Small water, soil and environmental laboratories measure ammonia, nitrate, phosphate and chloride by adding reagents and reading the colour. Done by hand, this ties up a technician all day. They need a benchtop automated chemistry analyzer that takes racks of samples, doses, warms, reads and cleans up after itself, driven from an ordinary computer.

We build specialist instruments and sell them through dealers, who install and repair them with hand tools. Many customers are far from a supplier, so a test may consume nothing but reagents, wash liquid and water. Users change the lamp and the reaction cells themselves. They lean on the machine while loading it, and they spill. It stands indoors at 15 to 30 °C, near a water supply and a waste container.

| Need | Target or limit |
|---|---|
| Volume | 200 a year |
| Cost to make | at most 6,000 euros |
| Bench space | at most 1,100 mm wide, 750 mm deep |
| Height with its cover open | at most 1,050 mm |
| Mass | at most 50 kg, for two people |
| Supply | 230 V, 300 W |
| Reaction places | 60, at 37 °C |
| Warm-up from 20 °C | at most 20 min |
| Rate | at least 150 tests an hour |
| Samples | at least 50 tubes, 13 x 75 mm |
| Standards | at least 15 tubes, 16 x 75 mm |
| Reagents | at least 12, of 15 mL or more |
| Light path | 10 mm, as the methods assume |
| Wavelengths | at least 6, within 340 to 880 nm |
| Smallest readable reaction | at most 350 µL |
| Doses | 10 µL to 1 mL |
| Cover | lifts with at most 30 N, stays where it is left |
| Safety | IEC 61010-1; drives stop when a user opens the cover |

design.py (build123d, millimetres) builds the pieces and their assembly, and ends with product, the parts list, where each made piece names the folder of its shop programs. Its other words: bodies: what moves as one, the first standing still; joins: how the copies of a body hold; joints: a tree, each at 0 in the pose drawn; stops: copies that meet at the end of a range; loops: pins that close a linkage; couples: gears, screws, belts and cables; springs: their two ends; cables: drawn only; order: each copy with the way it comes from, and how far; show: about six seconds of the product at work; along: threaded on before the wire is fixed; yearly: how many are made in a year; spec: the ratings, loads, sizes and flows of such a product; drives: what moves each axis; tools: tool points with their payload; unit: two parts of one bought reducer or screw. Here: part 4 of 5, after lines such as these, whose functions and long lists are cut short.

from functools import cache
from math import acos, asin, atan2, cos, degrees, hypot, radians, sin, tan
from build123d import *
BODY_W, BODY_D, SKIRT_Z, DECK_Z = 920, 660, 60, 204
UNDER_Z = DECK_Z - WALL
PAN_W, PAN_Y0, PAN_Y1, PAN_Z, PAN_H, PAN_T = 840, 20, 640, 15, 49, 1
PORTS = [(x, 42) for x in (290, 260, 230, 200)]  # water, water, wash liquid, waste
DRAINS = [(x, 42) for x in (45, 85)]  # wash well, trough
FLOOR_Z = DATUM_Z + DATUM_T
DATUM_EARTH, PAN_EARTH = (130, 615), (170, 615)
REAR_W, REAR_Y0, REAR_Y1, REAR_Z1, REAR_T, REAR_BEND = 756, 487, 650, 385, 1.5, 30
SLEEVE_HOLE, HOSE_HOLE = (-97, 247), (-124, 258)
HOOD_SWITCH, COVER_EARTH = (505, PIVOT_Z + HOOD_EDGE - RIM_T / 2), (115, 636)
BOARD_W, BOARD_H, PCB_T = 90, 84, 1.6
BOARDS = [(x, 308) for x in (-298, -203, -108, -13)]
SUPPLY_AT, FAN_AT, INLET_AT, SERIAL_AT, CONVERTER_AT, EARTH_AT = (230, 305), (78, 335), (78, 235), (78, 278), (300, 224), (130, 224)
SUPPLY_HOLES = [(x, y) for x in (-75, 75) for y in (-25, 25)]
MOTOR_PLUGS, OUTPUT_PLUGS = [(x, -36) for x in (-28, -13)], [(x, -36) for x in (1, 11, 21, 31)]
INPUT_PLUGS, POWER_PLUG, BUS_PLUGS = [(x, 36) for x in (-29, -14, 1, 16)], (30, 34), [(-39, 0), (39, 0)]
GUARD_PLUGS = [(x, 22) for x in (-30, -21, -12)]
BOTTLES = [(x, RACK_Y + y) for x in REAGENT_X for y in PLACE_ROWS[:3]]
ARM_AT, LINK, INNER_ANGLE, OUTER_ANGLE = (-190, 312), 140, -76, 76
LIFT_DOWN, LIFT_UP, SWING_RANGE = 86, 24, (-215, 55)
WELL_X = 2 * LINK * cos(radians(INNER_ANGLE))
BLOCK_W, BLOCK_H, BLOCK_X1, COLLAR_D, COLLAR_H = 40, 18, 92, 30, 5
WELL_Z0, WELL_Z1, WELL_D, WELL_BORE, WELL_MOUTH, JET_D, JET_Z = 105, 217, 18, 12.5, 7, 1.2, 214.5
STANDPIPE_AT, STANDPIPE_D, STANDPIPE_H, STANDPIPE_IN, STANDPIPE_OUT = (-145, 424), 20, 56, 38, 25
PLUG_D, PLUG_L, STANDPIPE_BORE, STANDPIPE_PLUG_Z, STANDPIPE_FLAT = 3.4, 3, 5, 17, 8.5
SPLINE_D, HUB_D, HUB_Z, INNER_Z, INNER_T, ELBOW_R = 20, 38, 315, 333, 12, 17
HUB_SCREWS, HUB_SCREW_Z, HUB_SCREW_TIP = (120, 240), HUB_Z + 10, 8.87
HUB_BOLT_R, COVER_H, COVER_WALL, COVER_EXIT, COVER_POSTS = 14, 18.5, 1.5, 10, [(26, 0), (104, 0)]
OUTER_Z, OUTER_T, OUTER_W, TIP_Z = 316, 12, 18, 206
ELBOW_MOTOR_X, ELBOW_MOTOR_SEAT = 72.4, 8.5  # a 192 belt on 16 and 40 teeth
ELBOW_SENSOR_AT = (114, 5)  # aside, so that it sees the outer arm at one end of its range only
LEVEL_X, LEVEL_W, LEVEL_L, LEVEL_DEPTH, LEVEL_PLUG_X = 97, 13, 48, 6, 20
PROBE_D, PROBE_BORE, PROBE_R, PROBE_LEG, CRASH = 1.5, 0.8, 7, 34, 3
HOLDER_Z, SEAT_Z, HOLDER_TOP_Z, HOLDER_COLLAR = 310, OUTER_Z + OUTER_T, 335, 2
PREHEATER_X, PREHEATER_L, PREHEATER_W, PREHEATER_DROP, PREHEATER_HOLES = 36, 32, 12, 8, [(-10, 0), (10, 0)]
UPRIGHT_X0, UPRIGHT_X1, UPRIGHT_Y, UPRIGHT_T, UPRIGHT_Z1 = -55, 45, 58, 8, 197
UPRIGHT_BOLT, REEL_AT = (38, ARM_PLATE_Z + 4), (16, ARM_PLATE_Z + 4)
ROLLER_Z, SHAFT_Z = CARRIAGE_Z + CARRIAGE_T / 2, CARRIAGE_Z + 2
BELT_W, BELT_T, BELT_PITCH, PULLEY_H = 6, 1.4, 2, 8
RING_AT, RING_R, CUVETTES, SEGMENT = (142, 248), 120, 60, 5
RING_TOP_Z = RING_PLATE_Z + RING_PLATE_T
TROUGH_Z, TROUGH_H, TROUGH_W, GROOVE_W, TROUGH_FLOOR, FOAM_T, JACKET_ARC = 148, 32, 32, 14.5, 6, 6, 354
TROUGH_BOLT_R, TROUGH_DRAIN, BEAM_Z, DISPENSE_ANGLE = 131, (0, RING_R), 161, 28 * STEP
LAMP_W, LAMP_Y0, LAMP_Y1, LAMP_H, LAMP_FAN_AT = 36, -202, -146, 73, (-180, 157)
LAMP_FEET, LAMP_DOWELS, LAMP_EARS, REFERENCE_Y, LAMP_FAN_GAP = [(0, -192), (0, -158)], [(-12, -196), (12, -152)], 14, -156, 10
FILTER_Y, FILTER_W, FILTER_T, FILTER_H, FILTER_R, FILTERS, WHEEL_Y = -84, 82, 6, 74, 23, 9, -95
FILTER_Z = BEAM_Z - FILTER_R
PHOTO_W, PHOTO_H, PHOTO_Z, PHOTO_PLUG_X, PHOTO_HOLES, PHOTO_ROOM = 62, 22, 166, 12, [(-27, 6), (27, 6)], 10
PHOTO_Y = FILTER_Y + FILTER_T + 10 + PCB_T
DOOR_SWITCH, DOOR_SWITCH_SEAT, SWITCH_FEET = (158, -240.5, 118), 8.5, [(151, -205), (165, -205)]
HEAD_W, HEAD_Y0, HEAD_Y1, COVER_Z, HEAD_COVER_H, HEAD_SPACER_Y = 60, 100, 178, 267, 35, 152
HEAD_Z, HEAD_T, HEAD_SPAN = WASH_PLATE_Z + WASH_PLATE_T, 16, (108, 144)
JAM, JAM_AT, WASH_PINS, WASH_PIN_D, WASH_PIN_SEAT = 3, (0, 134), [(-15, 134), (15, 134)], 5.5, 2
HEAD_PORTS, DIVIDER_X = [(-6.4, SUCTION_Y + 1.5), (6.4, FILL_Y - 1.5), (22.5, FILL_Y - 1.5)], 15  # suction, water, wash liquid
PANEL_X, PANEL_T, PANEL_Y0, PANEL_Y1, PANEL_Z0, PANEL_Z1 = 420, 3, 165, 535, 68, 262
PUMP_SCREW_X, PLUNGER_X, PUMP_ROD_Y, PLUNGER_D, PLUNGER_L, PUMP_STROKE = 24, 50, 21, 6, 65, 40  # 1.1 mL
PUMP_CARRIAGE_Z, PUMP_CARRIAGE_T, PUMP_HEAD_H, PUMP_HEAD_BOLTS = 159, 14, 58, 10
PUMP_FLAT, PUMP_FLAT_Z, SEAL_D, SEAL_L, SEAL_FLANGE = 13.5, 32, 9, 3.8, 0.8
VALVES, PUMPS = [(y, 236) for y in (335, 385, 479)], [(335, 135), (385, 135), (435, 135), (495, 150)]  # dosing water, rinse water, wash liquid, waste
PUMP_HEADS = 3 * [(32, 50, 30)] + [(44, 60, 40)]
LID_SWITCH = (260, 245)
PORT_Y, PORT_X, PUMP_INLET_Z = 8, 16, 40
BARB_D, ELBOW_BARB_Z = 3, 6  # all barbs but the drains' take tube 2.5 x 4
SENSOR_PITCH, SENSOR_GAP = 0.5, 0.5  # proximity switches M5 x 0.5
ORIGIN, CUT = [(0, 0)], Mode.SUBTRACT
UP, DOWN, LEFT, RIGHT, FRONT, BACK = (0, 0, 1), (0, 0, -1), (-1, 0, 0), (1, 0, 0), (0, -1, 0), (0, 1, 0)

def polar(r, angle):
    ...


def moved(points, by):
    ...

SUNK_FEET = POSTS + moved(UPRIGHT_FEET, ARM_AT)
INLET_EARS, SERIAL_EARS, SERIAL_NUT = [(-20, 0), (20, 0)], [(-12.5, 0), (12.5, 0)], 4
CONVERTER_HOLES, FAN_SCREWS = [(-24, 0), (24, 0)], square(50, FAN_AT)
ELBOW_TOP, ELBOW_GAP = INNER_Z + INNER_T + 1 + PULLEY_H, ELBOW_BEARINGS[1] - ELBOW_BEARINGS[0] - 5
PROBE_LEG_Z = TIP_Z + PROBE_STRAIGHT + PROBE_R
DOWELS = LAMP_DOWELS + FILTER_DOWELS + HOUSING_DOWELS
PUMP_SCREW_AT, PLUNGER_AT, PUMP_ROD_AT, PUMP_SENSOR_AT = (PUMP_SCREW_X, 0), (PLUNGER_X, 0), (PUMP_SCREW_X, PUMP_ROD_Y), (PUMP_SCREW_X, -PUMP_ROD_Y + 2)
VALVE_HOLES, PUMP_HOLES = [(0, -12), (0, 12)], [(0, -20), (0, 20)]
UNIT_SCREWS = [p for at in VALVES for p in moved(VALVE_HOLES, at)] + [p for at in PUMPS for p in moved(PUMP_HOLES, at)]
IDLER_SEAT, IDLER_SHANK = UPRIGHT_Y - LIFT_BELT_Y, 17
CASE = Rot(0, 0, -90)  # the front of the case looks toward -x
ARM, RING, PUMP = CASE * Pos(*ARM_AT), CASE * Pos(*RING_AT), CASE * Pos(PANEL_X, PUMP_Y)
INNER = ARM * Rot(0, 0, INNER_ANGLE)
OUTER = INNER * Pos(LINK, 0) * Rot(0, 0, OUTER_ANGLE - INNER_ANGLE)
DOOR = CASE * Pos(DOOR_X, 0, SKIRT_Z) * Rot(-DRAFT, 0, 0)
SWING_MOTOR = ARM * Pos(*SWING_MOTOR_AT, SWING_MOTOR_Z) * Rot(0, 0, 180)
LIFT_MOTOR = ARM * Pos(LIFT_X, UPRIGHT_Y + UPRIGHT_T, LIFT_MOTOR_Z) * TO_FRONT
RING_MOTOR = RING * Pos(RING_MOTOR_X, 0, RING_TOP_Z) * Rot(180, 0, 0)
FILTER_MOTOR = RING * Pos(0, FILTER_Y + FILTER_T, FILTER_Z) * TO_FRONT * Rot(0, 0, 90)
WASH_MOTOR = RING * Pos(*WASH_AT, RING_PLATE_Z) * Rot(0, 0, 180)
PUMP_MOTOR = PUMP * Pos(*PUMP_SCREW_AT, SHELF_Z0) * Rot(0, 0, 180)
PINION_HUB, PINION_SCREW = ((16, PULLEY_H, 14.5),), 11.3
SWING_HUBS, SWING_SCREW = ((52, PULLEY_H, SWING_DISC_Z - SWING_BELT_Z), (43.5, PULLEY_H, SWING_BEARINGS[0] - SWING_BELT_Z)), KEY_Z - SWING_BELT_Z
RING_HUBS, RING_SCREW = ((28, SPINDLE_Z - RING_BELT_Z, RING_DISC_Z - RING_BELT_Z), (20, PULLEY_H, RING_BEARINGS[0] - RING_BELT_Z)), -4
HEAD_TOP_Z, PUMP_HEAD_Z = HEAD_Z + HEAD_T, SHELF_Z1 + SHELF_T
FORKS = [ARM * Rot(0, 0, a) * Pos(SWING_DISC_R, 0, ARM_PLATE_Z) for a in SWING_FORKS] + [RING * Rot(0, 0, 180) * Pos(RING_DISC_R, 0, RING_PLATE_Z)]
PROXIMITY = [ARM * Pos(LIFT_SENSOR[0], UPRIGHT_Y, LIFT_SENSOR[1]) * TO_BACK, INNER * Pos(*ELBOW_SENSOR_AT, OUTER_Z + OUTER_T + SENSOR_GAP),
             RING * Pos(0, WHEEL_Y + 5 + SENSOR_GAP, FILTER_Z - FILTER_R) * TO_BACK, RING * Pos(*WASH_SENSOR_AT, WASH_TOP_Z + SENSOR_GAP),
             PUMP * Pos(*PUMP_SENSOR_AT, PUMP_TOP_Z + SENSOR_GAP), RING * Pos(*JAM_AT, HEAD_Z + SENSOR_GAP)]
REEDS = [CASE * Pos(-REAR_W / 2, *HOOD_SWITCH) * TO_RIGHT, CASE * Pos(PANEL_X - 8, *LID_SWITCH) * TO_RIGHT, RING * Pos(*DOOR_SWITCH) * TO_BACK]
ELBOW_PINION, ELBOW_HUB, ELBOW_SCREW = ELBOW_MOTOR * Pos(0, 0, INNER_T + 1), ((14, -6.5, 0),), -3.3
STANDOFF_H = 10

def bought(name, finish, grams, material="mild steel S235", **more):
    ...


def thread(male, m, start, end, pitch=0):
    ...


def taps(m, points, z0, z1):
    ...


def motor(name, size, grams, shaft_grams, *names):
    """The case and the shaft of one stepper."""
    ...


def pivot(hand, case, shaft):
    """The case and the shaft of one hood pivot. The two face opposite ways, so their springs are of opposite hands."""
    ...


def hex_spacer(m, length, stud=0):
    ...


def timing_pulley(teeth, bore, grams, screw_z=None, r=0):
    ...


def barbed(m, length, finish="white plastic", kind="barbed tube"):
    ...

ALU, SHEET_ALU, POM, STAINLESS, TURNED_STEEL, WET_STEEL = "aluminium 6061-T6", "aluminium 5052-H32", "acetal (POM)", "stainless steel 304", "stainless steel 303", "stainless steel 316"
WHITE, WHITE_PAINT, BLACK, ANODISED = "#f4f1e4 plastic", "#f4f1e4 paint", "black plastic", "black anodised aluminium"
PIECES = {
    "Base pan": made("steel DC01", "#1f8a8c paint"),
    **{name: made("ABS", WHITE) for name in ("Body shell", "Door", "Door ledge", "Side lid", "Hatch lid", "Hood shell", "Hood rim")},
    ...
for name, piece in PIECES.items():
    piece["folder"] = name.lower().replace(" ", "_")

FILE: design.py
# Set screws, and the steel screws on the arm, the spindle, the carriages and the motors, go in with threadlocker; none of it is used near acrylic.
STANDARD = {
    "ISO10642 M4x16": ["Post screw", "Deck screw", "Deck plate screw"], "ISO10642 M3x12": ["Lift motor screw"],
    "ISO7380 M3x6": ["Cover screw", "Panel screw", "Board screw", "Serial screw"], "ISO7380 M3x8": ["Converter screw", "Socket screw", "Retainer screw", "Fluid unit screw"], "ISO7380 M3x16": ["Swing motor screw"],
    "ISO7380 M4x6": ["Supply screw"], "ISO7380 M4x8": ["Pan earth screw"], "ISO7380 M4x10": ["Ring motor screw"], "ISO7380 M4x12": ["Bay screw", "Pivot screw", "Earth screw", "Guard screw"],
    "ISO7380 M4x16": ["Boss screw"], "ISO7380 M4x20": ["Fan screw"],
    "ISO4762 M2.5x8": ["Filter motor screw"], "ISO4762 M2.5x12": ["Elbow motor screw"], "ISO4762 M2.5x20": ["Cap screw", "Preheater screw"],
    "ISO4762 M3x8": ["Fork screw", "Lamp screw", "Wheel cover screw", "Switch bracket screw"], "ISO4762 M3x10": ["Jaw screw", "Arm cover screw", "Nut screw", "Wash motor screw", "Stop screw"],
    "ISO4762 M3x12": ["Swing housing screw", "Filter bracket screw", "Pump motor screw", "Wash pin screw"], "ISO4762 M3x16": ["Lamp fan screw", "Pump head screw"], "ISO4762 M3x20": ["Arm screw", "Plunger screw", "Photometer screw"],
    "ISO4762 M4x6": ["Chassis earth screw"], "ISO4762 M4x8": ["Wash cover screw", "Stand screw"], "ISO4762 M4x10": ["Carrier screw", "Panel foot screw", "Shelf screw"], "ISO4762 M4x12": ["Spindle housing screw", "Guide foot screw"],
    "ISO4762 M4x16": ["Lift plate screw", "Ring plate screw", "Lamp house screw", "Wash rod screw", "Wash head screw", "Arm plate screw"], "ISO4762 M4x20": ["Bracket screw"],
    "ISO4762 M4x25": ["Block screw", "Guide screw"], "ISO4762 M4x30": ["Reel screw"], "ISO4762 M4x60": ["Trough screw"], "ISO4762 M5x12": ["Shaft screw"], "ISO4762 M6x16": ["Standpipe screw"],
    "ISO4026 M3x5": ["Set screw"], "ISO4026 M3x12": ["Key screw"], "ISO4026 M3x10": ["Hub screw"], "ISO7089 M2.5": ["Elbow motor washer"], "ISO7089 M3": ["Roller washer"], "ISO7089 M5": ["Idler washer"],
    "ISO4032 M3": ["Socket nut"], "ISO4032 M4": ["Earth nut", "Fan nut", "Guard nut"], "ISO4035 M5x0.5": ["Switch nut"], "ISO4035 M8": ["Bulkhead nut"], "ISO4035 M10": ["Drain nut"], "ISO10511 M4": ["Pivot nut"], "ISO7040 M5": ["Idler nut"],
    "STANDOFF M3x10": ["Standoff"], "STUD M3x8": ["Rack stud"], "MAGNET 10x2": ["Door magnet"], "MAGNET 10x3": ["Hood magnet", "Lid magnet"], "ISO2338 3x10": ["Dowel"], "ISO2338 4x16": ["Stop pin"],
    "BEARING 623": ["Roller"], "BEARING 6801": ["Elbow bearing inner", "Elbow bearing outer"], "BEARING 6001": ["Carriage bearing inner", "Carriage bearing outer"],
    "BEARING 6002": ["Spindle bearing inner", "Spindle bearing outer"],
}
PIECES |= {name: {"bought": part} for part, names in STANDARD.items() for name in names}
PIECES["Boss screw"]["finish"] = "blackened steel"
SPLINE, PIVOT = "ball spline 20, hollow, with a machined end and a wiper seal at each end of its nut", "counterbalanced torque hinge, spring 5 N m at 90 degrees, friction 5 N m"
SCREW_MOTOR = "stepper 42 x 34, 1.2 A, 0.28 N m, with lead screw Tr8x4 and spring-loaded anti-backlash nut"
PIECES |= {
    **motor("stepper 42 x 40, 1.2 A, 0.4 N m", 42, 280, 7, "Swing motor", "Swing rotor"),
    **motor("stepper 42 x 40, 1.2 A, 0.4 N m", 42, 280, 7, "Lift motor", "Lift rotor"),
    **motor("stepper 28 x 40, 0.7 A, 0.09 N m", 28, 130, 6, "Elbow motor", "Elbow rotor"),
    **motor("stepper 28 x 40, 0.7 A, 0.09 N m", 28, 130, 6, "Filter motor", "Filter rotor"),
    **motor("stepper 57 x 56, 1 A, 0.9 N m", 57, 700, 11, "Ring motor", "Ring rotor"),
    **motor(SCREW_MOTOR, 42, 265, 40, "Screw motor", "Lead screw"),
    "Lead nut": bought(SCREW_MOTOR, "brass", 16, "brass C360"),
    "Spline shaft": bought(SPLINE, "steel", 320, "bearing steel 100Cr6", threads=taps(5, ORIGIN, 0, 12)),
    "Spline nut": bought(SPLINE, "steel", 140, "bearing steel 100Cr6"),
    "Swing bearing inner": bought("ball bearing 6808, 40 x 52 x 7", "steel", 13, "bearing steel 100Cr6"),
    "Swing bearing outer": bought("ball bearing 6808, 40 x 52 x 7", "steel", 20, "bearing steel 100Cr6"),
    "Motor pulley": timing_pulley(20, 5, 6, PINION_SCREW, 8), "Ring motor pulley": timing_pulley(20, 6.35, 5, PINION_SCREW, 8), "Elbow motor pulley": timing_pulley(16, 5, 4, ELBOW_SCREW, 7),
    "Swing pulley": timing_pulley(80, 40, 32, SWING_SCREW, 26), "Ring pulley": timing_pulley(120, 15, 115, RING_SCREW, 14), "Elbow pulley": timing_pulley(40, 12, 8, PULLEY_H / 2, 12),
    "Idler": bought("idler pulley 2GT, 20 teeth, on an M5 stud", "aluminium", 4, ALU),
    "Idler stud": bought("idler pulley 2GT, 20 teeth, on an M5 stud", "steel", 9, threads=[thread(True, 5, (0, 0, IDLER_SEAT), (0, 0, IDLER_SEAT + IDLER_SHANK))]),
    **{f"{name} belt": bought(f"timing belt {length}-2GT-6", "black rubber", length // 80, "rubber CR") for name, length in (("Swing", 284), ("Lift", 320), ("Elbow", 192), ("Ring", 500))},
    "Spring reel": bought("constant-force spring reel 10 N", BLACK, 30),
    "Lock washer": bought("toothed lock washer DIN 6797 M4", "zinc steel", 0.15),
    **{name: bought(f"rubber grommet, bore {bore}", "black rubber", grams, "rubber") for name, bore, grams in (("Hose grommet", 9.5, 0.6), ("Arm grommet", 6, 0.2), ("Detector grommet", 5, 0.2))},
    "Sleeve grommet": bought("nylon snap bushing, bore 7", BLACK, 0.3, "PA6"),
    "Segment screw": bought("knurled nylon thumb screw M3 x 8", BLACK, 0.6, "PA6", threads=[thread(True, 3, (0, 0, 0), (0, 0, -8))]),
    "Segment washer": bought("nylon retaining washer for M3", "white plastic", 0.01, "PA6"),
    "Stand pin": bought("shoulder screw M4, shoulder 5", "stainless steel", 2.7, STAINLESS, threads=[thread(True, 4, (0, 0, 0), (0, 0, -6))]),
    "Plunger seal": bought("flanged, spring-loaded PTFE lip seal 6 x 9", "white plastic", 0.3, "PTFE"),
    "Pressure sensor": bought("pressure sensor M5, 10 bar, 5 V", "stainless steel", 11, WET_STEEL, threads=[thread(True, 5, (0, 0, 0), (0, 0, -4))]),
    "Preheater": bought("in-line liquid heater 24 V 10 W, 0.7 mL, with thermostat and thermal fuse", BLACK, 9, "PPS-GF40"),
    "Shaft washer": bought("washer ISO 7093 M5", "steel", 1.5), "Retainer washer": bought("washer ISO 7093 M3", "steel", 0.35),
    "Motor spacer": hex_spacer(3, 25), "Roller pin": hex_spacer(3, 14, 10), "Photometer spacer": hex_spacer(3, 10), "Lamp fan spacer": hex_spacer(3, LAMP_FAN_GAP),
    "Block spacer": hex_spacer(4, 15), "Head spacer": hex_spacer(4, 30),
    **pivot("right", "Pivot case", "Pivot shaft"), **pivot("left", "Left pivot case", "Left pivot shaft"),
    "Foot": bought("rubber foot 40 x 15 with an M6 stud", "black rubber", 28, "rubber", threads=[thread(True, 6, (0, 0, PAN_Z), (0, 0, PAN_Z + 9))]),
    "Hood stop": bought("screw-on plastic foot 18 x 15", "white plastic", 2.5, "HDPE"),
    "Fork sensor": bought("optical fork sensor 5 V", BLACK, 3, "PC"),
    **{name: bought(kind, "stainless steel", 4, STAINLESS, threads=[thread(True, 5, (0, 0, 0), (0, 0, 20), SENSOR_PITCH)])
       for name, kind in (("Proximity switch", "inductive proximity switch M5 x 0.5, 24 V, NPN open collector, 1.5 mm on all metals"), ("Hood switch", "reed switch M5 x 0.5"), ("Lid switch", "reed switch M5 x 0.5"), ("Door switch", "reed switch M5 x 0.5"))},
    "Supply": bought("enclosed power supply 24 V 320 W with fan", "aluminium", 900, SHEET_ALU, threads=taps(4, SUPPLY_HOLES, 0, 7)),
    "Lamp converter": bought("DC converter 24 V to 12 V, 36 W", BLACK, 45, "PBT-GF30", threads=taps(3, CONVERTER_HOLES, 0, 7)),
    "Case fan": bought("fan 60 x 15, 24 V 2 W", BLACK, 40, "PBT-GF30"),
    "Lamp fan": bought("fan 40 x 10, 24 V 1 W", BLACK, 15, "PBT-GF30"),
    "Mains inlet": bought("IEC 60320 C14 inlet 250 V 4 A with switch, fuse and filter", BLACK, 90, "PA6-GF30 V0"),
    "Serial socket": bought("D-sub 9 socket with M3 rivet nuts", "zinc steel", 8, threads=taps(3, SERIAL_EARS, 0, SERIAL_NUT)),
    "Heater": bought("silicone ring heater 24 V 60 W with thermistor and thermal fuse", "#b5482a rubber", 30, "silicone"),
    "Lamp": bought("halogen lamp 12 V 20 W on a pre-focused flange", "white", 18, "glass"),
    "Lamp grip": bought("silicone sleeve 14 x 20 x 22, tight on the lamp's base", "#b5482a rubber", 4, "silicone"),
    "Lens": bought("plano-convex lens 12, quartz", "clear", 1, "glass"),
    "Filter": bought("interference filter 10 x 3.5", "#5577aa clear", 1, "glass"),
    "Reference diode": bought("UV-enhanced silicon photodiode in a TO-18 can", "nickel", 1),
    **{name: bought(f"{kind} solenoid valve 24 V 3 W", "#c9b48a plastic", 70, "PPS-GF40", threads=taps(3, VALVE_HOLES, 0, 7))
       for name, kind in (("Shut-off valve", "normally shut two-way"), ("Changeover valve", "three-way"))},
    "Feed pump": bought("diaphragm liquid pump 24 V 6 W, 0.3 L/min, 1 bar", "grey plastic", 140, "PP", threads=taps(3, PUMP_HOLES, 0, 7)),
    "Waste pump": bought("diaphragm pump for air and liquid 24 V 14 W, 10 L/min of air", "grey plastic", 300, "PP", threads=taps(3, PUMP_HOLES, 0, 7)),
    "Bulkhead": bought("barbed bulkhead fitting M8", "white plastic", 2, "PP", threads=[thread(True, 8, (0, 0, 0), (0, 0, -8))]),
    "Drain bulkhead": bought("barbed bulkhead fitting M10", "white plastic", 2, "PP", threads=[thread(True, 10, (0, 0, 0), (0, 0, -8))]),
    "Pump fitting": barbed(6, 5, kind="2 mm tube compression"), "Head fitting": barbed(6, 4, kind="barbed swivel elbow"),
    "Inlet fitting": barbed(5, 4), "Rinse fitting": barbed(5, 4, BLACK), "Drain fitting": barbed(8, TROUGH_FLOOR - 1),
    "Reagent bottle": bought("reagent bottle 18 mL", "#c9c878 plastic", 4, "HDPE", prop=True),
}


def c(name, first=1, last=0):
    """Copies of a piece, by their numbers."""
    return [f"{name}-{k}" for k in range(first, (last or first) + 1)]


def one(*names):
    return [f"{name}-1" for name in names]


def each(name, count, other, how):
    return [[copy, f"{other}-1", how] for copy in c(name, 1, count)]


def join(a, b, how):
    return [*one(a, b), how]


def put(copies, side=None, frame=CASE, travel=300, **more):
    return {"put": one(copies) if isinstance(copies, str) else copies, **({"from": way(frame, *side), "travel": travel} if side else {}), **more}


def group(name, side, *steps):
    """Built aside, then put in as one."""
    return [{"group": name, "steps": [s for step in steps for s in (step if isinstance(step, list) else [step])]}, put(["@" + name], side)]


def switch(k, side, nut_side=None):
    return [put(c("Proximity switch", k), side), put(c("Switch nut", k), nut_side or side)]


def bearing(name, k=1):
    return c(f"{name} bearing outer", k) + c(f"{name} bearing inner", k)


def cartridge(name, shaft, side):
    """Each bearing is pressed on its shaft by its inner ring; the pair then slides into its housing."""
    first, second = (1, 2)[::side[2]]
    return group(f"{name.lower()} cartridge", UP, put(shaft), put(bearing(name, first), side), put(f"{name} bush", side), put(f"{name} spacer", side), put(bearing(name, second), side))


def at(place, x=0, y=0, z=0):
    return [round(v, 4) for v in (place * Pos(x, y, z)).position]


def way(place, x, y, z):
    return [round(v, 6) for v in (place * Pos(x, y, z)).position - place.position]


def hinge(name, on, moves, place, axis=UP, **more):
    return {"name": name, "type": "hinge", "on": on, "moves": moves, "at": at(place), "axis": way(CASE, *axis), **more}


def slide(name, on, moves, place, span, axis=UP, **more):
    return {"name": name, "type": "slide", "on": on, "moves": moves, "at": at(place), "axis": way(CASE, *axis), "range": span, **more}


def drive(joint, by, rated, peak, speed):
    return {"joint": joint, "by": by, "rated": rated, "peak": peak, "speed": speed, "brake": False}


BODIES = {
    "frame": one("Base pan"),
    "hood": one("Hood shell", "Hood rim", "Hood seal", "Window", "Window trim", "Hood magnet", "Pivot shaft", "Left pivot shaft") + c("Pivot pad", 1, 2) + c("Pivot boss", 1, 2) + c("Boss screw", 1, 6),
    "door": one("Door", "Door grip", "Door ledge") + c("Door magnet", 1, 5),
    "swing sleeve": one("Swing sleeve", "Spline nut", "Swing pulley", "Swing disc", "Swing bush", "Key screw") + c("Swing bearing inner", 1, 2),
    "inner arm": one("Spline shaft", "Carriage bearing inner", "Shaft washer", "Shaft screw", "Arm hub", "Inner arm", "Arm cover", "Arm grommet", "Elbow motor", "Elbow belt", "Elbow spacer") + c("Hub screw", 1, 2) + c("Elbow motor washer", 1, 4)
    + c("Arm screw", 1, 3) + c("Arm cover screw", 1, 2) + c("Elbow motor screw", 1, 4) + c("Elbow bearing outer", 1, 2) + c("Proximity switch", 2) + c("Switch nut", 2),
    "lift carriage": one("Lift carriage", "Carriage bearing outer", "Roller washer", "Roller", "Roller pin", "Belt jaw") + c("Jaw screw", 1, 2) + c("Retainer washer", 1, 2) + c("Retainer screw", 1, 2),
    "outer arm": one("Outer arm", "Elbow shaft", "Elbow pulley", "Elbow bush", "Level board", "Preheater", "Probe cap", "Probe spring") + c("Preheater screw", 1, 2)
    + c("Elbow bearing inner", 1, 2) + c("Cap screw", 1, 2) + c("Set screw", 3, 4),
    "probe": one("Probe", "Probe holder", "Probe flag"),
    "ring": one("Spindle", "Ring pulley", "Ring disc", "Spindle bush", "Carrier") + c("Spindle bearing inner", 1, 2) + c("Carrier screw", 1, 3) + c("Cuvette segment", 1, 12) + c("Segment screw", 1, 12)
    + c("Segment washer", 1, 12) + c("Set screw", 6),
    "filter wheel": one("Filter rotor", "Filter wheel") + c("Filter", 1, 8) + c("Set screw", 7),
    "wash head": one("Wash carriage", "Lead nut", "Wash plate", "Head spacer", "Wash cover", "Wash cover screw") + c("Nut screw", 1, 2) + c("Wash rod", 1, 2) + c("Wash rod screw", 1, 2)
    + c("Wash head screw", 1, 2) + c("Wash pin", 1, 2) + c("Wash pin screw", 1, 2) + c("Wash spring", 1, 2),
    "needles": one("Wash head", "Drying boot") + c("Gallery plug", 1, 5) + c("Head fitting", 1, 3) + c("Suction needle", 1, 4) + c("Fill needle", 1, 4) + c("Boot needle", 1, 2)
    + c("Proximity switch", 6) + c("Switch nut", 6),
    "plunger": one("Pump carriage", "Plunger", "Plunger screw") + c("Lead nut", 2) + c("Nut screw", 3, 4),
    "swing rotor": one("Swing rotor", "Motor pulley", "Set screw"),
    "lift rotor": one("Lift rotor") + c("Motor pulley", 2) + c("Set screw", 2),
    "idler": one("Idler"),
    "elbow rotor": one("Elbow rotor", "Elbow motor pulley") + c("Set screw", 8),
    "ring rotor": one("Ring rotor", "Ring motor pulley") + c("Set screw", 5),
    "wash screw": c("Lead screw", 1),
    "pump screw": c("Lead screw", 2),
}
JOINS = [
    *[join(a, "Body shell", "glue") for a in ("Door frame", "Side frame")], join("Hatch ring", "Deck plate", "glue"), join("Lamp grip", "Lamp", "press"),
    join("Door grip", "Door", "glue"), join("Door ledge", "Door", "glue"), *each("Door magnet", 5, "Door", "glue"),
    join("Lid grip", "Side lid", "glue"), join("Lid magnet", "Side lid", "glue"), join("Side lid", "Side frame", "rests"), join("Hatch lid", "Hatch ring", "rests"),
    *each("Standoff", 16, "Rear panel", "press"), join("Sleeve grommet", "Rear cover", "snap"), *each("Stop pin", 2, "Arm plate", "press"), *each("Dowel", len(DOWELS), "Ring plate", "press"),
    *[[washer, screw, "press"] for washer, screw in zip(c("Segment washer", 1, 12), c("Segment screw", 1, 12))],
    *[join(a, "Hood shell", "glue") for a in ("Hood rim", "Window")], *each("Pivot pad", 2, "Hood shell", "glue"),
    join("Hood seal", "Hood rim", "glue"), join("Hood magnet", "Hood rim", "glue"), join("Window trim", "Window", "glue"),
    *each("Rack stud", 14, "Rack bay", "press"), *each("Sample rack", 4, "Rack bay", "rests"), *each("Reagent rack", 2, "Rack bay", "rests"), join("Standards rack", "Rack bay", "rests"),
    *[[f"Reagent bottle-{k + 1}", f"Reagent rack-{k // 3 + 1}", "rests"] for k in range(len(BOTTLES))],
    *each("Swing bearing outer", 2, "Swing housing", "glue"), *each("Swing bearing inner", 2, "Swing sleeve", "press"), join("Spline nut", "Swing sleeve", "glue"),
    join("Swing disc", "Swing pulley", "glue"), join("Carriage bearing outer", "Lift carriage", "press"), join("Wash well", "Wash block", "glue"), join("Standpipe plug", "Standpipe", "glue"),
    *each("Elbow bearing outer", 2, "Inner arm", "glue"), *each("Elbow bearing inner", 2, "Elbow shaft", "press"),
    join("Level board", "Outer arm", "glue"),  # by insulating double-sided tape, which peels
    join("Probe", "Probe holder", "glue"), join("Probe flag", "Probe", "glue"),
    *each("Spindle bearing outer", 2, "Spindle housing", "glue"), *each("Spindle bearing inner", 2, "Spindle", "press"), join("Ring disc", "Ring pulley", "glue"),
    join("Heater", "Trough", "glue"), join("Trough jacket", "Trough", "glue"), join("Lens", "Lamp house", "glue"), ["Lens-2", "Filter bracket-1", "glue"],
    join("Reference diode", "Lamp house", "glue"), *each("Filter", 8, "Filter wheel", "glue"),
    *each("Gallery plug", 5, "Wash head", "glue"), *each("Suction needle", 4, "Wash head", "glue"), *each("Fill needle", 4, "Wash head", "glue"),
    *each("Boot needle", 2, "Wash head", "glue"), *each("Boot needle", 2, "Drying boot", "glue"),
]
ORDER = [  # a "wound" belt is a closed one, looped over its pulleys while its motor or idler is loose
    put("Base pan"),
    *group("chassis", UP,
           put("Datum plate"), put(c("Deck post", 1, 11) + c("Bay post", 1, 4) + c("Ring post", 1, 4) + one("Lock washer"), UP), put("Chassis earth screw", UP),
           group("front stand", UP, put("Panel stand"), put("Stand pin", RIGHT)), group("rear stand", UP, put(c("Panel stand", 2)), put(c("Stand pin", 2), RIGHT)), put(c("Panel foot screw", 1, 4), UP),
           group("arm drive", UP,
                 put("Arm plate"), put(c("Stop pin", 1, 2), UP), put("Swing housing", UP), put(c("Swing housing screw", 1, 3), UP),
                 cartridge("Swing", "Swing sleeve", DOWN), put(one("Spline nut", "Spline shaft"), UP),
                 group("swing wheel", DOWN, put("Swing pulley"), put("Swing disc", UP)), put("Key screw", RIGHT, INNER),
                 *[put(c("Fork sensor", k + 1), RIGHT, FORKS[k]) for k in (0, 1)], put(c("Fork screw", 1, 4), DOWN),
                 group("swing motor", DOWN, put(one("Swing motor", "Swing rotor")), put("Motor pulley", UP), put("Set screw", LEFT), put(c("Motor spacer", 1, 4), UP)),
                 put("Swing belt", in_place="wound"), put(c("Swing motor screw", 1, 4), UP),
                 group("carriage", DOWN, put("Lift carriage"), put(bearing("Carriage"), UP), put(c("Retainer washer", 1, 2), UP), put(c("Retainer screw", 1, 2), UP),
                       put("Roller washer", BACK), put("Roller", BACK), put("Roller pin", BACK)),
                 put("Shaft washer", DOWN), put("Shaft screw", DOWN),
                 group("lift", BACK, put("Lift plate"), put(one("Lift motor", "Lift rotor"), BACK), put(c("Lift motor screw", 1, 4), FRONT), put(c("Motor pulley", 2), FRONT),
                       put(c("Set screw", 2), RIGHT), put(one("Idler stud", "Idler"), FRONT), switch(1, BACK)),
                 put("Lift plate screw", BACK), put("Spring reel", BACK), put("Reel screw", BACK),
                 put("Lift belt", in_place="wound"), put("Idler washer", BACK), put("Idler nut", BACK), put("Belt jaw", FRONT), put(c("Jaw screw", 1, 2), LEFT),
                 put(c("Arm post", 1, 2), DOWN), put(c("Arm plate screw", 1, 2), UP), put(c("Block spacer", 1, 2), UP)),
           put(c("Post screw", 1, len(SUNK_FEET)), DOWN),
           group("reaction unit", UP,
                 put("Ring plate"), put(c("Dowel", 1, len(DOWELS)), UP),
                 group("door switch", UP, put("Switch bracket"), put("Door switch", FRONT), put(c("Switch nut", 9), BACK)), put(c("Switch bracket screw", 1, 2), UP),
                 group("detector", UP, put("Filter bracket"), put(c("Lens", 2), FRONT), put(one("Filter motor", "Filter rotor"), BACK), put(c("Filter motor screw", 1, 4), FRONT),
                       switch(3, BACK), group("filters", FRONT, put("Filter wheel"), put(c("Filter", 1, 8), FRONT)), put(c("Set screw", 7), UP),
                       put("Wheel cover", FRONT), put(c("Wheel cover screw", 1, 2), FRONT), put(c("Photometer spacer", 1, 2), BACK), put("Photometer board", BACK),
                       group("detector cover", BACK, put("Detector cover"), put(c("Detector grommet", 1, 2), BACK)), put(c("Photometer screw", 1, 2), BACK)),
                 put(c("Filter bracket screw", 1, 2), DOWN),
                 put("Spindle housing", UP), put(c("Spindle housing screw", 1, 3), UP), cartridge("Spindle", "Spindle", DOWN),
                 group("ring wheel", DOWN, put("Ring pulley"), put("Ring disc", UP)), put(c("Set screw", 6), FRONT), put(c("Fork sensor", 3), LEFT), put(c("Fork screw", 5, 6), DOWN),
                 group("ring motor", UP, put(one("Ring motor", "Ring rotor")), put("Ring motor pulley", DOWN), put(c("Set screw", 5), RIGHT)),
                 put("Ring belt", in_place="wound"), put(c("Ring motor screw", 1, 4), DOWN),
                 put(one("Screw motor", "Lead screw"), DOWN), put(c("Wash motor screw", 1, 4), UP),
                 group("wash slide", UP, put("Wash carriage"), put("Lead nut", UP), put(c("Nut screw", 1, 2), UP), put(c("Wash rod", 1, 2), UP), put(c("Wash rod screw", 1, 2), DOWN)),
                 put(c("Guide spacer", 1, 2), UP), put(c("Guide foot screw", 1, 2), DOWN), group("wash guide", UP, put("Wash guide"), switch(4, DOWN)), put(c("Guide screw", 1, 2), UP),
                 put(c("Trough spacer", 1, 4), UP), group("trough", UP, put("Trough"), put("Drain fitting", DOWN), put("Heater", DOWN), put("Trough jacket", UP)), put(c("Trough screw", 1, 4), DOWN),
                 group("lamp house", UP, put("Lamp house"), put("Lens", BACK), put("Reference diode", UP), group("lamp", FRONT, put("Lamp"), put("Lamp grip", FRONT)), put(c("Lamp screw", 1, 2), FRONT),
                       put(c("Lamp fan spacer", 1, 4), RIGHT), put("Lamp fan", RIGHT), put(c("Lamp fan screw", 1, 4), RIGHT)),
                 put(c("Lamp house screw", 1, 2), DOWN),
                 put("Carrier", UP), put(c("Carrier screw", 1, 3), UP),
                 *[group(f"segment {k}", UP, put(c("Cuvette segment", k)), put(c("Segment screw", k), UP), put(c("Segment washer", k), DOWN)) for k in range(1, 13)]),
           put(c("Ring plate screw", 1, 4), UP),
           group("bay", UP, put("Rack bay"), put(c("Rack stud", 1, 14), DOWN)), put(c("Bay screw", 1, 4), UP)),
    put(c("Foot", 1, 4) + c("Lock washer", 4), DOWN), put("Pan earth screw", DOWN), put(c("Bulkhead", 1, 4) + c("Drain bulkhead", 1, 2), BACK),
    put(c("Bulkhead nut", 1, 4) + c("Drain nut", 1, 2), path=[way(CASE, 0, -20, 0), (0, 0, 300)]),
    *group("body", UP, put("Body shell"), put("Door frame", BACK), put(one("Side frame", "Splash guard"), UP), put(c("Guard screw", 1, 2), UP), put(c("Guard nut", 1, 2), DOWN),
           group("standpipe", UP, put("Standpipe"), put("Standpipe plug", DOWN), put("Inlet fitting", BACK), put("Rinse fitting", FRONT)), put("Standpipe screw", DOWN)),
    put(c("Deck screw", 1, 3), UP),
    *group("deck plate", UP, put("Deck plate"), put("Hatch ring", UP)), put(c("Deck plate screw", 1, 4), UP),
    *group("fluid panel", UP,
           put("Fluid panel"), put(c("Shut-off valve", 1, 2) + c("Feed pump", 1, 3) + one("Changeover valve", "Waste pump", "Lid switch"), RIGHT), put(c("Switch nut", 8), RIGHT),
           put(c("Fluid unit screw", 1, len(UNIT_SCREWS)), LEFT),
           group("dosing pump", RIGHT, put("Motor shelf"), put(c("Screw motor", 2) + c("Lead screw", 2), DOWN), put(c("Pump motor screw", 1, 4), UP), put("Pump rod", UP),
                 group("pump slide", UP, put("Pump carriage"), put(c("Lead nut", 2), UP), put(c("Nut screw", 3, 4), UP), put("Plunger", UP), put("Plunger screw", DOWN)),
                 group("pump head", UP, put("Pump head"), put("Plunger seal", DOWN), put("Head shelf", DOWN), put(c("Pump head screw", 1, 2), DOWN), put("Pump fitting", UP), put(c("Inlet fitting", 2), BACK),
                       put("Pressure sensor", FRONT), switch(5, DOWN))),
           put(c("Shelf screw", 1, 4), LEFT)),
    put(c("Stand screw", 1, 2), RIGHT),
    *group("wash block", UP, put("Wash block"), put("Wash well", DOWN), put(c("Rinse fitting", 2), BACK)), put(c("Block screw", 1, 2), UP),
    *group("wash head", UP,
           put("Wash head"), put("Gallery plug", RIGHT), put(c("Gallery plug", 2, 3), LEFT), put(c("Gallery plug", 4, 5), RIGHT),
           put(c("Suction needle", 1, 4) + c("Fill needle", 1, 4) + c("Boot needle", 1, 2), DOWN), put("Drying boot", DOWN), put(c("Head fitting", 1, 3), UP), switch(6, UP),
           put("Wash plate", DOWN), put(c("Wash spring", 1, 2), UP), put(c("Wash pin", 1, 2), UP), put(c("Wash pin screw", 1, 2), DOWN), put("Head spacer", UP)),
    put(c("Wash head screw", 1, 2), UP), put("Wash cover", UP), put("Wash cover screw", UP),
    put(c("Sample rack", 1, 4) + c("Reagent rack", 1, 2) + one("Standards rack", "Hatch lid"), UP), put(c("Reagent bottle", 1, len(BOTTLES)), UP),
    *group("arm", UP,
           put("Inner arm"), cartridge("Elbow", "Elbow shaft", UP), put("Arm hub", DOWN), put(c("Arm screw", 1, 3), UP), switch(2, UP, DOWN),
           group("elbow motor", DOWN, put(one("Elbow motor", "Elbow rotor")), put("Elbow motor pulley", UP), put(c("Set screw", 8), FRONT, INNER)),
           put(c("Elbow motor washer", 1, 4), UP), put(c("Elbow motor screw", 1, 4), UP),
           group("outer arm", DOWN, put("Outer arm"), put("Preheater", DOWN), put(c("Preheater screw", 1, 2), DOWN), put("Level board", UP),
                 put("Probe holder", UP), put("Probe spring", UP), put("Probe cap", UP), put(c("Cap screw", 1, 2), UP), group("probe", UP, put("Probe"), put("Probe flag", LEFT, OUTER))),
           put("Elbow pulley", UP), put(c("Set screw", 3, 4), LEFT, OUTER), put("Elbow belt", in_place="wound"),
           group("arm cover", UP, put("Arm cover"), put("Arm grommet", LEFT, INNER)), put(c("Arm cover screw", 1, 2), UP)),
    *[put(c("Hub screw", k + 1), RIGHT, INNER * Rot(0, 0, a)) for k, a in enumerate(HUB_SCREWS)],
    put(one("Right bracket", "Left bracket"), UP), put(c("Bracket screw", 1, 4), UP), *[put(part, path=[way(CASE, 30, 0, 0), (0, 0, 300)]) for part in ("Hood switch", c("Switch nut", 7))],
    put(one("Pivot case", "Pivot shaft"), RIGHT), put(c("Pivot screw", 1, 2), RIGHT), put(one("Left pivot case", "Left pivot shaft"), LEFT), put(c("Pivot screw", 3, 4), LEFT),
    put(c("Pivot nut", 1, 2), LEFT), put(c("Pivot nut", 3, 4), RIGHT),
    *group("electrics", BACK,
           put("Rear panel"), put(c("Standoff", 1, 16), BACK), put(c("Axis board", 1, 4), FRONT), put(c("Board screw", 1, 16), FRONT),
           put(one("Supply", "Lamp converter", "Case fan", "Serial socket"), FRONT), put(c("Supply screw", 1, 4) + c("Converter screw", 1, 2) + c("Fan screw", 1, 4), BACK),
           put("Mains inlet", BACK), put(one("Earth screw") + c("Socket screw", 1, 2) + c("Serial screw", 1, 2), BACK), put(c("Socket nut", 1, 2) + c("Fan nut", 1, 4) + c("Lock washer", 2), FRONT), put("Earth nut", FRONT)),
    put(c("Panel screw", 1, 4), BACK), *group("rear cover", UP, put("Rear cover"), put("Hose grommet", FRONT),
                                                 put(c("Earth screw", 2), UP), put(c("Lock washer", 3), DOWN), put(c("Earth nut", 2), DOWN)),
    put("Sleeve grommet", FRONT), put(c("Cover screw", 1, 2) + c("Hood stop", 1, 2), UP), put(c("Stop screw", 1, 2), UP),
    *group("hood", UP, put("Hood shell"), put("Window", FRONT), put("Window trim", FRONT), put("Pivot pad", LEFT), put(c("Pivot pad", 2), RIGHT),
           put("Hood rim", FRONT), put("Hood seal", FRONT), put("Hood magnet", RIGHT)),
    put("Pivot boss", RIGHT), put(c("Boss screw", 1, 3), RIGHT), put(c("Pivot boss", 2), LEFT), put(c("Boss screw", 4, 6), LEFT),
    *group("side lid", UP, put("Side lid"), put("Lid grip", FRONT), put("Lid magnet", path=[way(CASE, 20, 0, 0), (0, 0, -100)])),
    *group("door", FRONT, put("Door"), put(one("Door grip", "Door ledge") + c("Door magnet", 1, 5), BACK, DOOR)),
]


def aim(x, y):
    """Swing and elbow that bring the probe over a place on the deck."""
    dx, dy = x - ARM_AT[0], y - ARM_AT[1]
    half = degrees(acos(hypot(dx, dy) / 2 / LINK))
    return {"swing": round(degrees(atan2(dy, dx)) - half - INNER_ANGLE, 1), "elbow": round(2 * half - OUTER_ANGLE + INNER_ANGLE, 1)}


CUVETTE = aim(*moved([polar(RING_R, DISPENSE_ANGLE)], RING_AT)[0])
RAISED = {"lift": LIFT_UP}


def cable(d, finish, *runs):
    """Each run is a body, a frame, and corners in it; they are rounded to three and a half diameters."""
    through = []
    for body, frame, corners in runs:
        points = [Vector(at(frame, *corner)) for corner in corners]
        ways = [(b - a).normalized() for a, b in zip(points, points[1:])]
        stations = [(points[0], ways[0])]
        for p, a, b in zip(points[1:], ways, ways[1:]):
            lead = 3.5 * d * tan(radians(a.get_angle(b)) / 2)
            stations += [(p - a * lead, a), (p + b * lead, b)]
        through += [[body, [round(v, 2) for v in p], [round(v, 4) for v in w]] for p, w in stations + [(points[-1], ways[-1])]]
    return {"d": d, "finish": finish, "through": through}


def pair(core):
    """Out and back, side by side; at each end they part to the pitch of their terminals."""
    wires, last = [], len(core["through"]) - 1
    for side, finish in ((1, "red plastic"), (-1, BLACK)):
        through = []
        for k, (body, p, w) in enumerate(core["through"]):
            aside = Vector(1, 1, 1) * 0.22 * core["d"]
            if k in (0, last):
                aside = (aside - Vector(w) * aside.dot(Vector(w))).normalized() * TERMINAL_PITCH / 2
            through.append([body, [round(v, 2) for v in Vector(p) + aside * side], w])
        wires.append({"d": round(0.6 * core["d"], 1), "finish": finish, "through": through})
    return wires


def fixed(d, finish, *corners):
    return cable(d, finish, ("frame", CASE, corners))


def spot(place, x=0, y=0, z=0):
    """A point of a part, in the case."""
    return at(CASE.inverse() * place, x, y, z)


def plug(board, place, ahead=0):
    """The top of a plug on an axis board, or a point ahead of it."""
    (x, z), = moved([place], BOARDS[board - 1])
    return (x, REAR_Y1 - STANDOFF_H - PCB_T - 7 - ahead, z)


def loom(d, board, place, *corners):
    """From a plug down through the deck to the height of the first corner, and on to a part."""
    x, y, z = plug(board, place, 16 if place[1] < 0 else 34)
    return fixed(d, GREY, plug(board, place), (x, y, z), (x, y, corners[0][2]), *corners)


def from_behind(x, y, z):
    return [(x, AISLE_Y, z), (x, y, z)]


def from_below(z, end, x=None):
    """Along the floor at z, in the lane x, and up into the end."""
    return [(x or end[0], AISLE_Y, z), *([(x, end[1] + 28, z)] if x else []), (*end[:2], z), end]


def stepper_plug(place, size, length):
    return spot(place, 0, -size / 2 - 4, 5.5 - length)


def to_arm(d, finish, corners, inner, outer=()):
    """Through the green sleeve into the arm. Its loop inside the splash guard pays out 120 through the nylon bushing as the arm swings."""
    return cable(d, finish, ("frame", CASE, [*corners, *SLEEVE_LOOP, (SLEEVE_HOLE[0], REAR_Y0 - 4, SLEEVE_HOLE[1])]), ("frame", CASE, SLEEVE_BOW),
                 ("inner arm", INNER, [(-HUB_D / 2 - 4, 0, EXIT_Z), *inner]), *([("outer arm", OUTER, outer)] if outer else []))


def arm_plug(board, place):
    """Down through the deck and forward, to come up inside the splash guard."""
    x, y, z = plug(board, place, 24 if place[1] < 0 else 34)
    return [plug(board, place), (x, y, z), (x, y, UNDER_Z - 20), (*SLEEVE_LOOP[0][:2], UNDER_Z - 20)]


def along_cover(side):
    """Inside the arm cover, past its posts."""
    return [(-6, 0, EXIT_Z), (20, 9 * side, 359), (108, 9 * side, 359)]


def through_elbow(y, under, *corners):
    """Down the hollow shaft to a height under the outer arm."""
    return along_cover(-1) + [(LINK - 16, y, 360), (LINK, y, 360), (LINK, y, ELBOW_TOP - 10)], [(0, y, OUTER_Z), (0, y, under), *corners]


def side_lead(d, board, place, z, lane, y, *corners):
    """Round the fluid panel's rear end at the height z, and forward along a lane to y."""
    return loom(d, board, place, (400, 574, z), (lane, 574, z), (lane, y, z), *corners)


def pump_port(k, side):
    """The inlet (-1) or the outlet (1) of a diaphragm pump."""
    return (UNITS_X, PUMPS[k][0] + side * PORT_Y, PUMPS[k][1] + PUMP_HEADS[k][1] / 2 + 10)


def pump_tube(k, side):
    """Between a diaphragm pump and its bulkhead."""
    (_, y, z), (x, port_z), lane, level = pump_port(k, side), PORTS[k], 470, 86 + 8 * k
    return fixed(4, CLEAR_TUBE, (UNITS_X, y, z), (UNITS_X, y, z + 18), (lane, y, z + 18), (lane, y, level),
                 (lane, 584, level), (x, 584, level), (x, 584, port_z), (x, PAN_Y1 - 16, port_z))


def over(port, top, lane, y, z):
    """From a port that looks up, over to a lane, along it to y, and down."""
    return [port, (*port[:2], top), (lane, port[1], top), (lane, y, top), (lane, y, z)]


def valve_tube(k, side, *lane):
    return over((UNITS_X, VALVES[k][0] + side * PORT_Y, VALVES[k][1] + 23), LOOP_Z, *lane)


def wash_tube(corners, port):
    (x, y), z = moved([(port[0], HEAD_Y1 + 22)], RING_AT)[0], HEAD_TOP_Z + ELBOW_BARB_Z
    return cable(4, RUBBER, ("frame", CASE, [*corners, (x, *corners[-1][1:]), (x, y, corners[-1][2]), (x, y, DECK_Z)]), ("needles", RING, [(port[0], HEAD_Y1, z), (port[0], port[1] + 9, z)]))


def drain_tube(start, k):
    x, z = DRAINS[k]
    return fixed(8, CLEAR_TUBE, start, (*start[:2], z + 8), (start[0], 480, z + 5), (x, 560, z + 2), (x, PAN_Y1 - 16, z))

GREY, RUBBER, CLEAR_TUBE, EARTH = "grey plastic", "black rubber", "white plastic", "#9fb82a plastic"
TERMINAL_PITCH = 3.5
AISLE_Y, EXIT_Z, TERMINAL_Y, TERMINAL_Z = 460, INNER_Z + INNER_T + COVER_EXIT, REAR_Y1 - REAR_T - 20, SUPPLY_AT[1] - 61
SLEEVE_BOW = [(-150, 412, 346), (-154, 406, 353)]
SLEEVE_LOOP = [(x, 522, z) for x, z in ((-250, 310), (-200, 310), (-200, SLEEVE_HOLE[1]), SLEEVE_HOLE)]
UNITS_X, LOOP_Z, LEVEL_PLUG_Z, INLET_Z = PANEL_X + PORT_X, 276, OUTER_Z + OUTER_T - 2, PUMP_HEAD_Z + PUMP_INLET_Z
PREHEATER_Z, PREHEATER_IN, PREHEATER_OUT, UNDER_ARM_Z = OUTER_Z - PREHEATER_DROP, PREHEATER_X - PREHEATER_L / 2 - 3, PREHEATER_X + PREHEATER_L / 2 + 3, OUTER_Z - PREHEATER_W - 6
# Rails. Mains 230 V 1.6 A: inlet with switch, fuse and filter to the supply. Earth: inlet to a stud on the rear panel, and from it to the supply's earth terminal, the rear cover
#   and the datum plate, to which the pan is bonded.
#   24 V 13 A: supply to each axis board, which is fused at 6.3 A, each of its outputs at 3 A and its sensor feed at 0.2 A. 5 V 0.3 A: regulator on each board.
#   12 V 1.7 A: lamp converter to the lamp. RS-485: serial socket, boards 4, 3, 2, 1.
# Guard line: the lamp door's, the hood's and the side lid's reed switches in series on board 4, on to the gate of that board's pump outputs, and along the bus cable to the enable pin
#   of every stepper driver; any guard, open, cuts all drives. A tap behind the door's switch gates the lamp converter's output on board 3, so the lamp burns on under an open hood.
#   For teaching, a dealer's spring-return hand switch at the serial socket enables the stepper drivers while it is held, at a tenth of full speed; board 4 heeds only a fresh press, for a minute at most.
#   The analyzer has no stop button; its mains switch cuts everything.
# Each axis board has two stepper drivers (1.2 A), four switched 24 V outputs and four double inputs; every load has its own cable, in this order:
#   1: swing and lift motors; two swing forks, level board (level on a counter and crash on an interrupt, which stop the lift at once), lift switch; preheater.
#   2: elbow and dosing motors; elbow switch, dosing switch, pressure sensor (a blocked probe stops the plunger at 2 bar); three valves, case fan.
#   3: ring and filter motors, filter switch, ring fork, thermistor; heater, lamp fan, lamp converter.
#   4: wash motor; wash switch, jam switch (on an interrupt); four diaphragm pumps.
# Liquids. Dosing water: feed pump 1, shut-off valve 1 (shut while dosing), dosing pump, preheater, probe. Rinse water: feed pump 2, changeover valve, then fill needles 2 to 4
#   or the standpipe and the well's jets. Wash liquid: feed pump 3, fill needle 1. Suction needles: shut-off valve 2, waste pump, waste. Well and trough drain by themselves.
#   Cells are filled with the head 28 down and the suction on: the suction needles then stand 8 under the rim, and take the overflow.
#   Tubes are 2.5 x 4, the drains 6 x 8, and the probe's PTFE 1.3 x 2. Those on the fluid panel, and its leads, have slack to lift it out
SUPPLY_CORDS = [
    fixed(5, RUBBER, (INLET_AT[0], 600, TERMINAL_Z), (INLET_AT[0], 570, TERMINAL_Z), (146, 570, TERMINAL_Z), (146, TERMINAL_Y, TERMINAL_Z)),
    fixed(2.5, EARTH, (INLET_AT[0], 600, EARTH_AT[1]), (INLET_AT[0], 584, EARTH_AT[1]), (EARTH_AT[0], 584, EARTH_AT[1]), (EARTH_AT[0], REAR_Y1 - 12, EARTH_AT[1])),
    fixed(2.5, EARTH, (EARTH_AT[0] + 2, REAR_Y1 - 9, EARTH_AT[1]), (160, REAR_Y1 - 9, EARTH_AT[1]), (160, 610, EARTH_AT[1]), (160, 610, TERMINAL_Z), (160, TERMINAL_Y, TERMINAL_Z)),
    fixed(2.5, EARTH, (EARTH_AT[0], REAR_Y1 - 6, EARTH_AT[1] - 2), (EARTH_AT[0], REAR_Y1 - 6, 210), (*DATUM_EARTH, 210), (*DATUM_EARTH, FLOOR_Z + 4.5)),
    fixed(2.5, EARTH, (EARTH_AT[0] - 2, REAR_Y1 - 9, EARTH_AT[1]), (COVER_EARTH[0], REAR_Y1 - 9, EARTH_AT[1]), (*COVER_EARTH, REAR_Z1 - 12)),
    *[fixed(4, GREY, (200 - 8 * k, TERMINAL_Y, TERMINAL_Z), (200 - 8 * k, 555 + 8 * k, TERMINAL_Z), (200 - 8 * k, 555 + 8 * k, plug(1, POWER_PLUG)[2]),
            plug(k + 1, POWER_PLUG, 76.4 - 8 * k), plug(k + 1, POWER_PLUG)) for k in range(4)],
    fixed(3, GREY, (SERIAL_AT[0], REAR_Y1 - 14, SERIAL_AT[1]), (SERIAL_AT[0], 612, SERIAL_AT[1]), plug(4, BUS_PLUGS[1], 19.4), plug(4, BUS_PLUGS[1])),
    *[fixed(2, GREY, plug(k, BUS_PLUGS[1]), plug(k, BUS_PLUGS[1], 9), plug(k + 1, BUS_PLUGS[0], 9), plug(k + 1, BUS_PLUGS[0])) for k in (1, 2, 3)],
]
MOTOR_CORDS = [
    loom(4, 1, MOTOR_PLUGS[0], *from_behind(*stepper_plug(SWING_MOTOR, 42, 40))),
    loom(4, 1, MOTOR_PLUGS[1], *from_below(128, stepper_plug(LIFT_MOTOR, 42, 40))),
    *pair(to_arm(2.5, GREY, arm_plug(2, MOTOR_PLUGS[0]), [(-6, 0, EXIT_Z), (20, 8, EXIT_Z), (43, 7, EXIT_Z), (43, 0, INNER_Z - 34.5), (ELBOW_MOTOR_X - 18, 0, INNER_Z - 34.5)])),
    side_lead(4, 2, MOTOR_PLUGS[1], 79.5, 502, 270, (PANEL_X + PUMP_SCREW_X, 270, 79.5), stepper_plug(PUMP_MOTOR, 42, 34)),
    loom(4, 3, MOTOR_PLUGS[0], *from_behind(*stepper_plug(RING_MOTOR, 57, 56))),
    loom(4, 3, MOTOR_PLUGS[1], *from_behind(200, *stepper_plug(FILTER_MOTOR, 28, 40)[1:]), stepper_plug(FILTER_MOTOR, 28, 40)),
    loom(4, 4, MOTOR_PLUGS[0], *from_behind(*stepper_plug(WASH_MOTOR, 42, 34))),
]
JAM_LEAD_X, JAM_LEAD_Z = 14.5, HEAD_TOP_Z + 10.5
SENSOR_LEADS = [
    *[loom(2, 1, INPUT_PLUGS[0], *from_below(z, spot(FORKS[k], 4, 0, -11), -250)) for k, z in ((0, 122), (1, 116))],
    to_arm(1.5, GREY, arm_plug(1, INPUT_PLUGS[1]), *through_elbow(1.9, UNDER_ARM_Z, (66, 2, UNDER_ARM_Z), (66, 2, SEAT_Z + 7), (LEVEL_X - LEVEL_PLUG_X, 0, SEAT_Z + 7), (LEVEL_X - LEVEL_PLUG_X, 0, LEVEL_PLUG_Z))),
    loom(2, 1, INPUT_PLUGS[2], *from_behind(*spot(PROXIMITY[0], z=20))),
    to_arm(1.5, GREY, arm_plug(2, INPUT_PLUGS[0]), [*along_cover(1), (*ELBOW_SENSOR_AT, 359), (*ELBOW_SENSOR_AT, OUTER_Z + OUTER_T + SENSOR_GAP + 20)]),
    side_lead(2, 2, INPUT_PLUGS[1], 140, 494, 170, (494, 170, 208), spot(PROXIMITY[4], z=34.5), spot(PROXIMITY[4], z=20)),
    side_lead(2, 2, INPUT_PLUGS[2], 136, 494, 160, (494, 160, INLET_Z), (PANEL_X + PLUNGER_X, 160, INLET_Z), spot(PUMP, PLUNGER_X, -PUMP_FLAT - 22, INLET_Z)),
    loom(2, 3, INPUT_PLUGS[2], *from_below(66, spot(FORKS[2], 4, 0, -11))),
    loom(2, 3, INPUT_PLUGS[1], *from_behind(90, 194, FILTER_Z - FILTER_R + 2), spot(PROXIMITY[2], y=-2, z=35.5), spot(PROXIMITY[2], z=20)),
    loom(2.5, 3, INPUT_PLUGS[0], *from_behind(208, 250, 130), spot(RING, PHOTO_PLUG_X + 8, PHOTO_Y + 30, BEAM_Z), spot(RING, PHOTO_PLUG_X, PHOTO_Y + 20, BEAM_Z), spot(RING, PHOTO_PLUG_X, PHOTO_Y + 6, BEAM_Z)),
    cable(1.5, GREY, ("frame", RING, [(0, REFERENCE_Y, RING_TOP_Z + LAMP_H), (0, REFERENCE_Y, 188), (-48, REFERENCE_Y, 188), (-48, REFERENCE_Y, 135), (-48, PHOTO_Y + 22, 135),
                                      (-48, PHOTO_Y + 22, BEAM_Z), (-PHOTO_PLUG_X, PHOTO_Y + 22, BEAM_Z), (-PHOTO_PLUG_X, PHOTO_Y + 6, BEAM_Z)])),
    loom(2, 3, INPUT_PLUGS[3], *from_below(134, spot(RING, *polar(116, 127), TROUGH_Z - 1.5))),
    loom(1.5, 4, INPUT_PLUGS[0], (40, 560, 185), *from_behind(*spot(PROXIMITY[3], z=28)), spot(PROXIMITY[3], z=20)),
    cable(1.5, GREY, ("frame", CASE, [plug(4, INPUT_PLUGS[1]), plug(4, INPUT_PLUGS[1], 34), (*plug(4, INPUT_PLUGS[1], 34)[:2], 150), *from_behind(*spot(RING, JAM_LEAD_X, HEAD_Y1 + 22, 150)),
                                      spot(RING, JAM_LEAD_X, HEAD_Y1 + 22, DECK_Z)]),
          ("needles", RING, [(JAM_LEAD_X, HEAD_Y1, JAM_LEAD_Z), (JAM_LEAD_X, HEAD_SPACER_Y, JAM_LEAD_Z), (*JAM_AT, JAM_LEAD_Z), (*JAM_AT, HEAD_Z + SENSOR_GAP + 20)])),
    fixed(2, GREY, plug(4, GUARD_PLUGS[0]), plug(4, GUARD_PLUGS[0], 42), (-328, *plug(4, GUARD_PLUGS[0], 42)[1:]), spot(REEDS[0], z=50, y=20), spot(REEDS[0], z=50), spot(REEDS[0], z=20)),
    side_lead(2, 4, GUARD_PLUGS[1], 144, 494, LID_SWITCH[0], (494, *LID_SWITCH), spot(REEDS[1], z=20)),
    loom(2, 4, GUARD_PLUGS[2], (275, AISLE_Y, DOOR_SWITCH[2]), (275, 80, DOOR_SWITCH[2]), spot(REEDS[2], z=48), spot(REEDS[2], z=20)),
]
LOAD_LEADS = [
    to_arm(1.5, GREY, arm_plug(1, OUTPUT_PLUGS[0]), *through_elbow(-1.9, UNDER_ARM_Z, (PREHEATER_X, -1.9, UNDER_ARM_Z), (PREHEATER_X, -1.9, OUTER_Z - PREHEATER_W))),
    *[side_lead(2, 2, OUTPUT_PLUGS[k], 148 + 4 * k, 494, y, (494, y, z), (PANEL_X + 46, y, z)) for k, (y, z) in enumerate(VALVES)],
    fixed(2, GREY, plug(2, OUTPUT_PLUGS[3]), plug(2, OUTPUT_PLUGS[3], 44), (FAN_AT[0] - 18, 587, FAN_AT[1] - 28), (FAN_AT[0] - 18, REAR_Y1 - REAR_T - 15, FAN_AT[1] - 28)),
    loom(3, 3, OUTPUT_PLUGS[0], *from_below(126, spot(RING, *polar(116, 122), TROUGH_Z - 1.5))),
    loom(2, 3, OUTPUT_PLUGS[1], *from_behind(216, 130, 121), spot(RING, 33, LAMP_Y1, 142), spot(RING, 33, LAMP_FAN_AT[0] + 20, 142)),
    fixed(3, GREY, plug(3, OUTPUT_PLUGS[2]), plug(3, OUTPUT_PLUGS[2], 70), (CONVERTER_AT[0] - 12, 561, CONVERTER_AT[1]), (CONVERTER_AT[0] - 12, TERMINAL_Y, CONVERTER_AT[1])),
    fixed(3, GREY, (CONVERTER_AT[0] + 8, TERMINAL_Y, CONVERTER_AT[1]), (CONVERTER_AT[0] + 8, 610, CONVERTER_AT[1]), (CONVERTER_AT[0] + 8, 610, 58), (310, AISLE_Y, 58), (RING_AT[0], 110, 58),
          (RING_AT[0], 26, 58), (RING_AT[0], 26, 120), (RING_AT[0], 15, 135), (RING_AT[0], 15, BEAM_Z), spot(RING, 0, LAMP_Y0 - 8, BEAM_Z)),
    *[side_lead(2, 4, OUTPUT_PLUGS[k], 75, 494 - 4 * k, y, (PANEL_X + PUMP_HEADS[k][2] - 2, y, 75)) for k, (y, _) in enumerate(PUMPS)],
]
HOSE_Z, RINSE_Z, BARB_END = DECK_Z + STANDPIPE_IN, DECK_Z + STANDPIPE_OUT, STANDPIPE_FLAT + 4
HOSE = [("frame", CASE, [(HOSE_HOLE[0], REAR_Y0 + 12, HOSE_HOLE[1]), (HOSE_HOLE[0], REAR_Y0 - 2, HOSE_HOLE[1])]), ("frame", CASE * Pos(*STANDPIPE_AT), [(0, BARB_END + 1, HOSE_Z), (0, BARB_END, HOSE_Z)])]
TUBES = [
    *[pump_tube(k, side) for k, side in enumerate((-1, -1, -1, 1))],
    *[fixed(4, CLEAR_TUBE, pump_port(*port), (UNITS_X, y + PORT_Y, z - 23)) for port, (y, z) in zip(((0, 1), (1, 1), (3, -1)), VALVES)],
    fixed(4, CLEAR_TUBE, *valve_tube(0, -1, PANEL_X + PLUNGER_X, 285, INLET_Z), spot(PUMP, PLUNGER_X, PUMP_FLAT + 7, INLET_Z)),
    to_arm(2, CLEAR_TUBE, [spot(PUMP, *PLUNGER_AT, PUMP_HEAD_Z + PUMP_HEAD_H + 8), spot(PUMP, *PLUNGER_AT, LOOP_Z), (490, 260, LOOP_Z), (490, 568, LOOP_Z), (490, 568, 190), (SLEEVE_LOOP[0][0], 568, 190),
                           (*SLEEVE_LOOP[0][:2], 190)], *through_elbow(0, PREHEATER_Z, (PREHEATER_IN, 0, PREHEATER_Z))),
    cable(2, CLEAR_TUBE, ("outer arm", OUTER, [(PREHEATER_OUT, 0, PREHEATER_Z), (63, -1, PREHEATER_Z), (63, -1, PROBE_LEG_Z), (80, 0, PROBE_LEG_Z), (LINK - PROBE_R - PROBE_LEG, 0, PROBE_LEG_Z)])),
    wash_tube(valve_tube(2, -1, 464, 553, 128), HEAD_PORTS[0]),
    wash_tube(valve_tube(1, -1, 484, 547, 128), HEAD_PORTS[1]),
    wash_tube(over(pump_port(2, 1), 188, 477, 541, 128), HEAD_PORTS[2]),
    cable(4, CLEAR_TUBE, ("frame", CASE, [*valve_tube(1, 1, 477, 562, 172), (HOSE_HOLE[0], 562, 172), (HOSE_HOLE[0], 532, 172), (HOSE_HOLE[0], 532, HOSE_HOLE[1]), HOSE[0][2][1]]), HOSE[1]),
    cable(9, RUBBER, *HOSE),  # a sheath, through which that tube runs unbroken
    fixed(4, RUBBER, (STANDPIPE_AT[0], STANDPIPE_AT[1] - BARB_END, RINSE_Z), (STANDPIPE_AT[0], 395, RINSE_Z), spot(ARM, WELL_X, 42, JET_Z), spot(ARM, WELL_X, BLOCK_W / 2 + 4, JET_Z)),
    drain_tube(spot(ARM, WELL_X, 0, WELL_Z0), 0), drain_tube(spot(RING, *TROUGH_DRAIN, TROUGH_Z - 14), 1),
]
SLEEVE = to_arm(6, "#2f8f6a plastic", [(*SLEEVE_LOOP[0][:2], DECK_Z + 11)], [(-HUB_D / 2 + 5, 0, EXIT_Z)])
SENSING_WIRE = cable(0.8, GREY, ("outer arm", OUTER, [(LEVEL_X + LEVEL_PLUG_X, 2, LEVEL_PLUG_Z), (LEVEL_X + LEVEL_PLUG_X, 2, PROBE_LEG_Z - 1), (LINK - 17, 1.2, PROBE_LEG_Z)]))
REEL_WIRE = cable(0.8, "steel", *[(body, ARM * Pos(0, UPRIGHT_Y + 15), [(0, 0, z), (0, 0, z - 3)]) for body, z in (("frame", REEL_AT[1]), ("lift carriage", ROLLER_Z + 6))])
CABLES = [*SUPPLY_CORDS, *MOTOR_CORDS, *[core for lead in SENSOR_LEADS + LOAD_LEADS for core in pair(lead)], *TUBES, SLEEVE, SENSING_WIRE, REEL_WIRE]

product = {
    "name": "Benchtop discrete chemistry analyzer",
    "yearly": 200,
    "pieces": PIECES,
    "bodies": BODIES,
    "joins": JOINS,
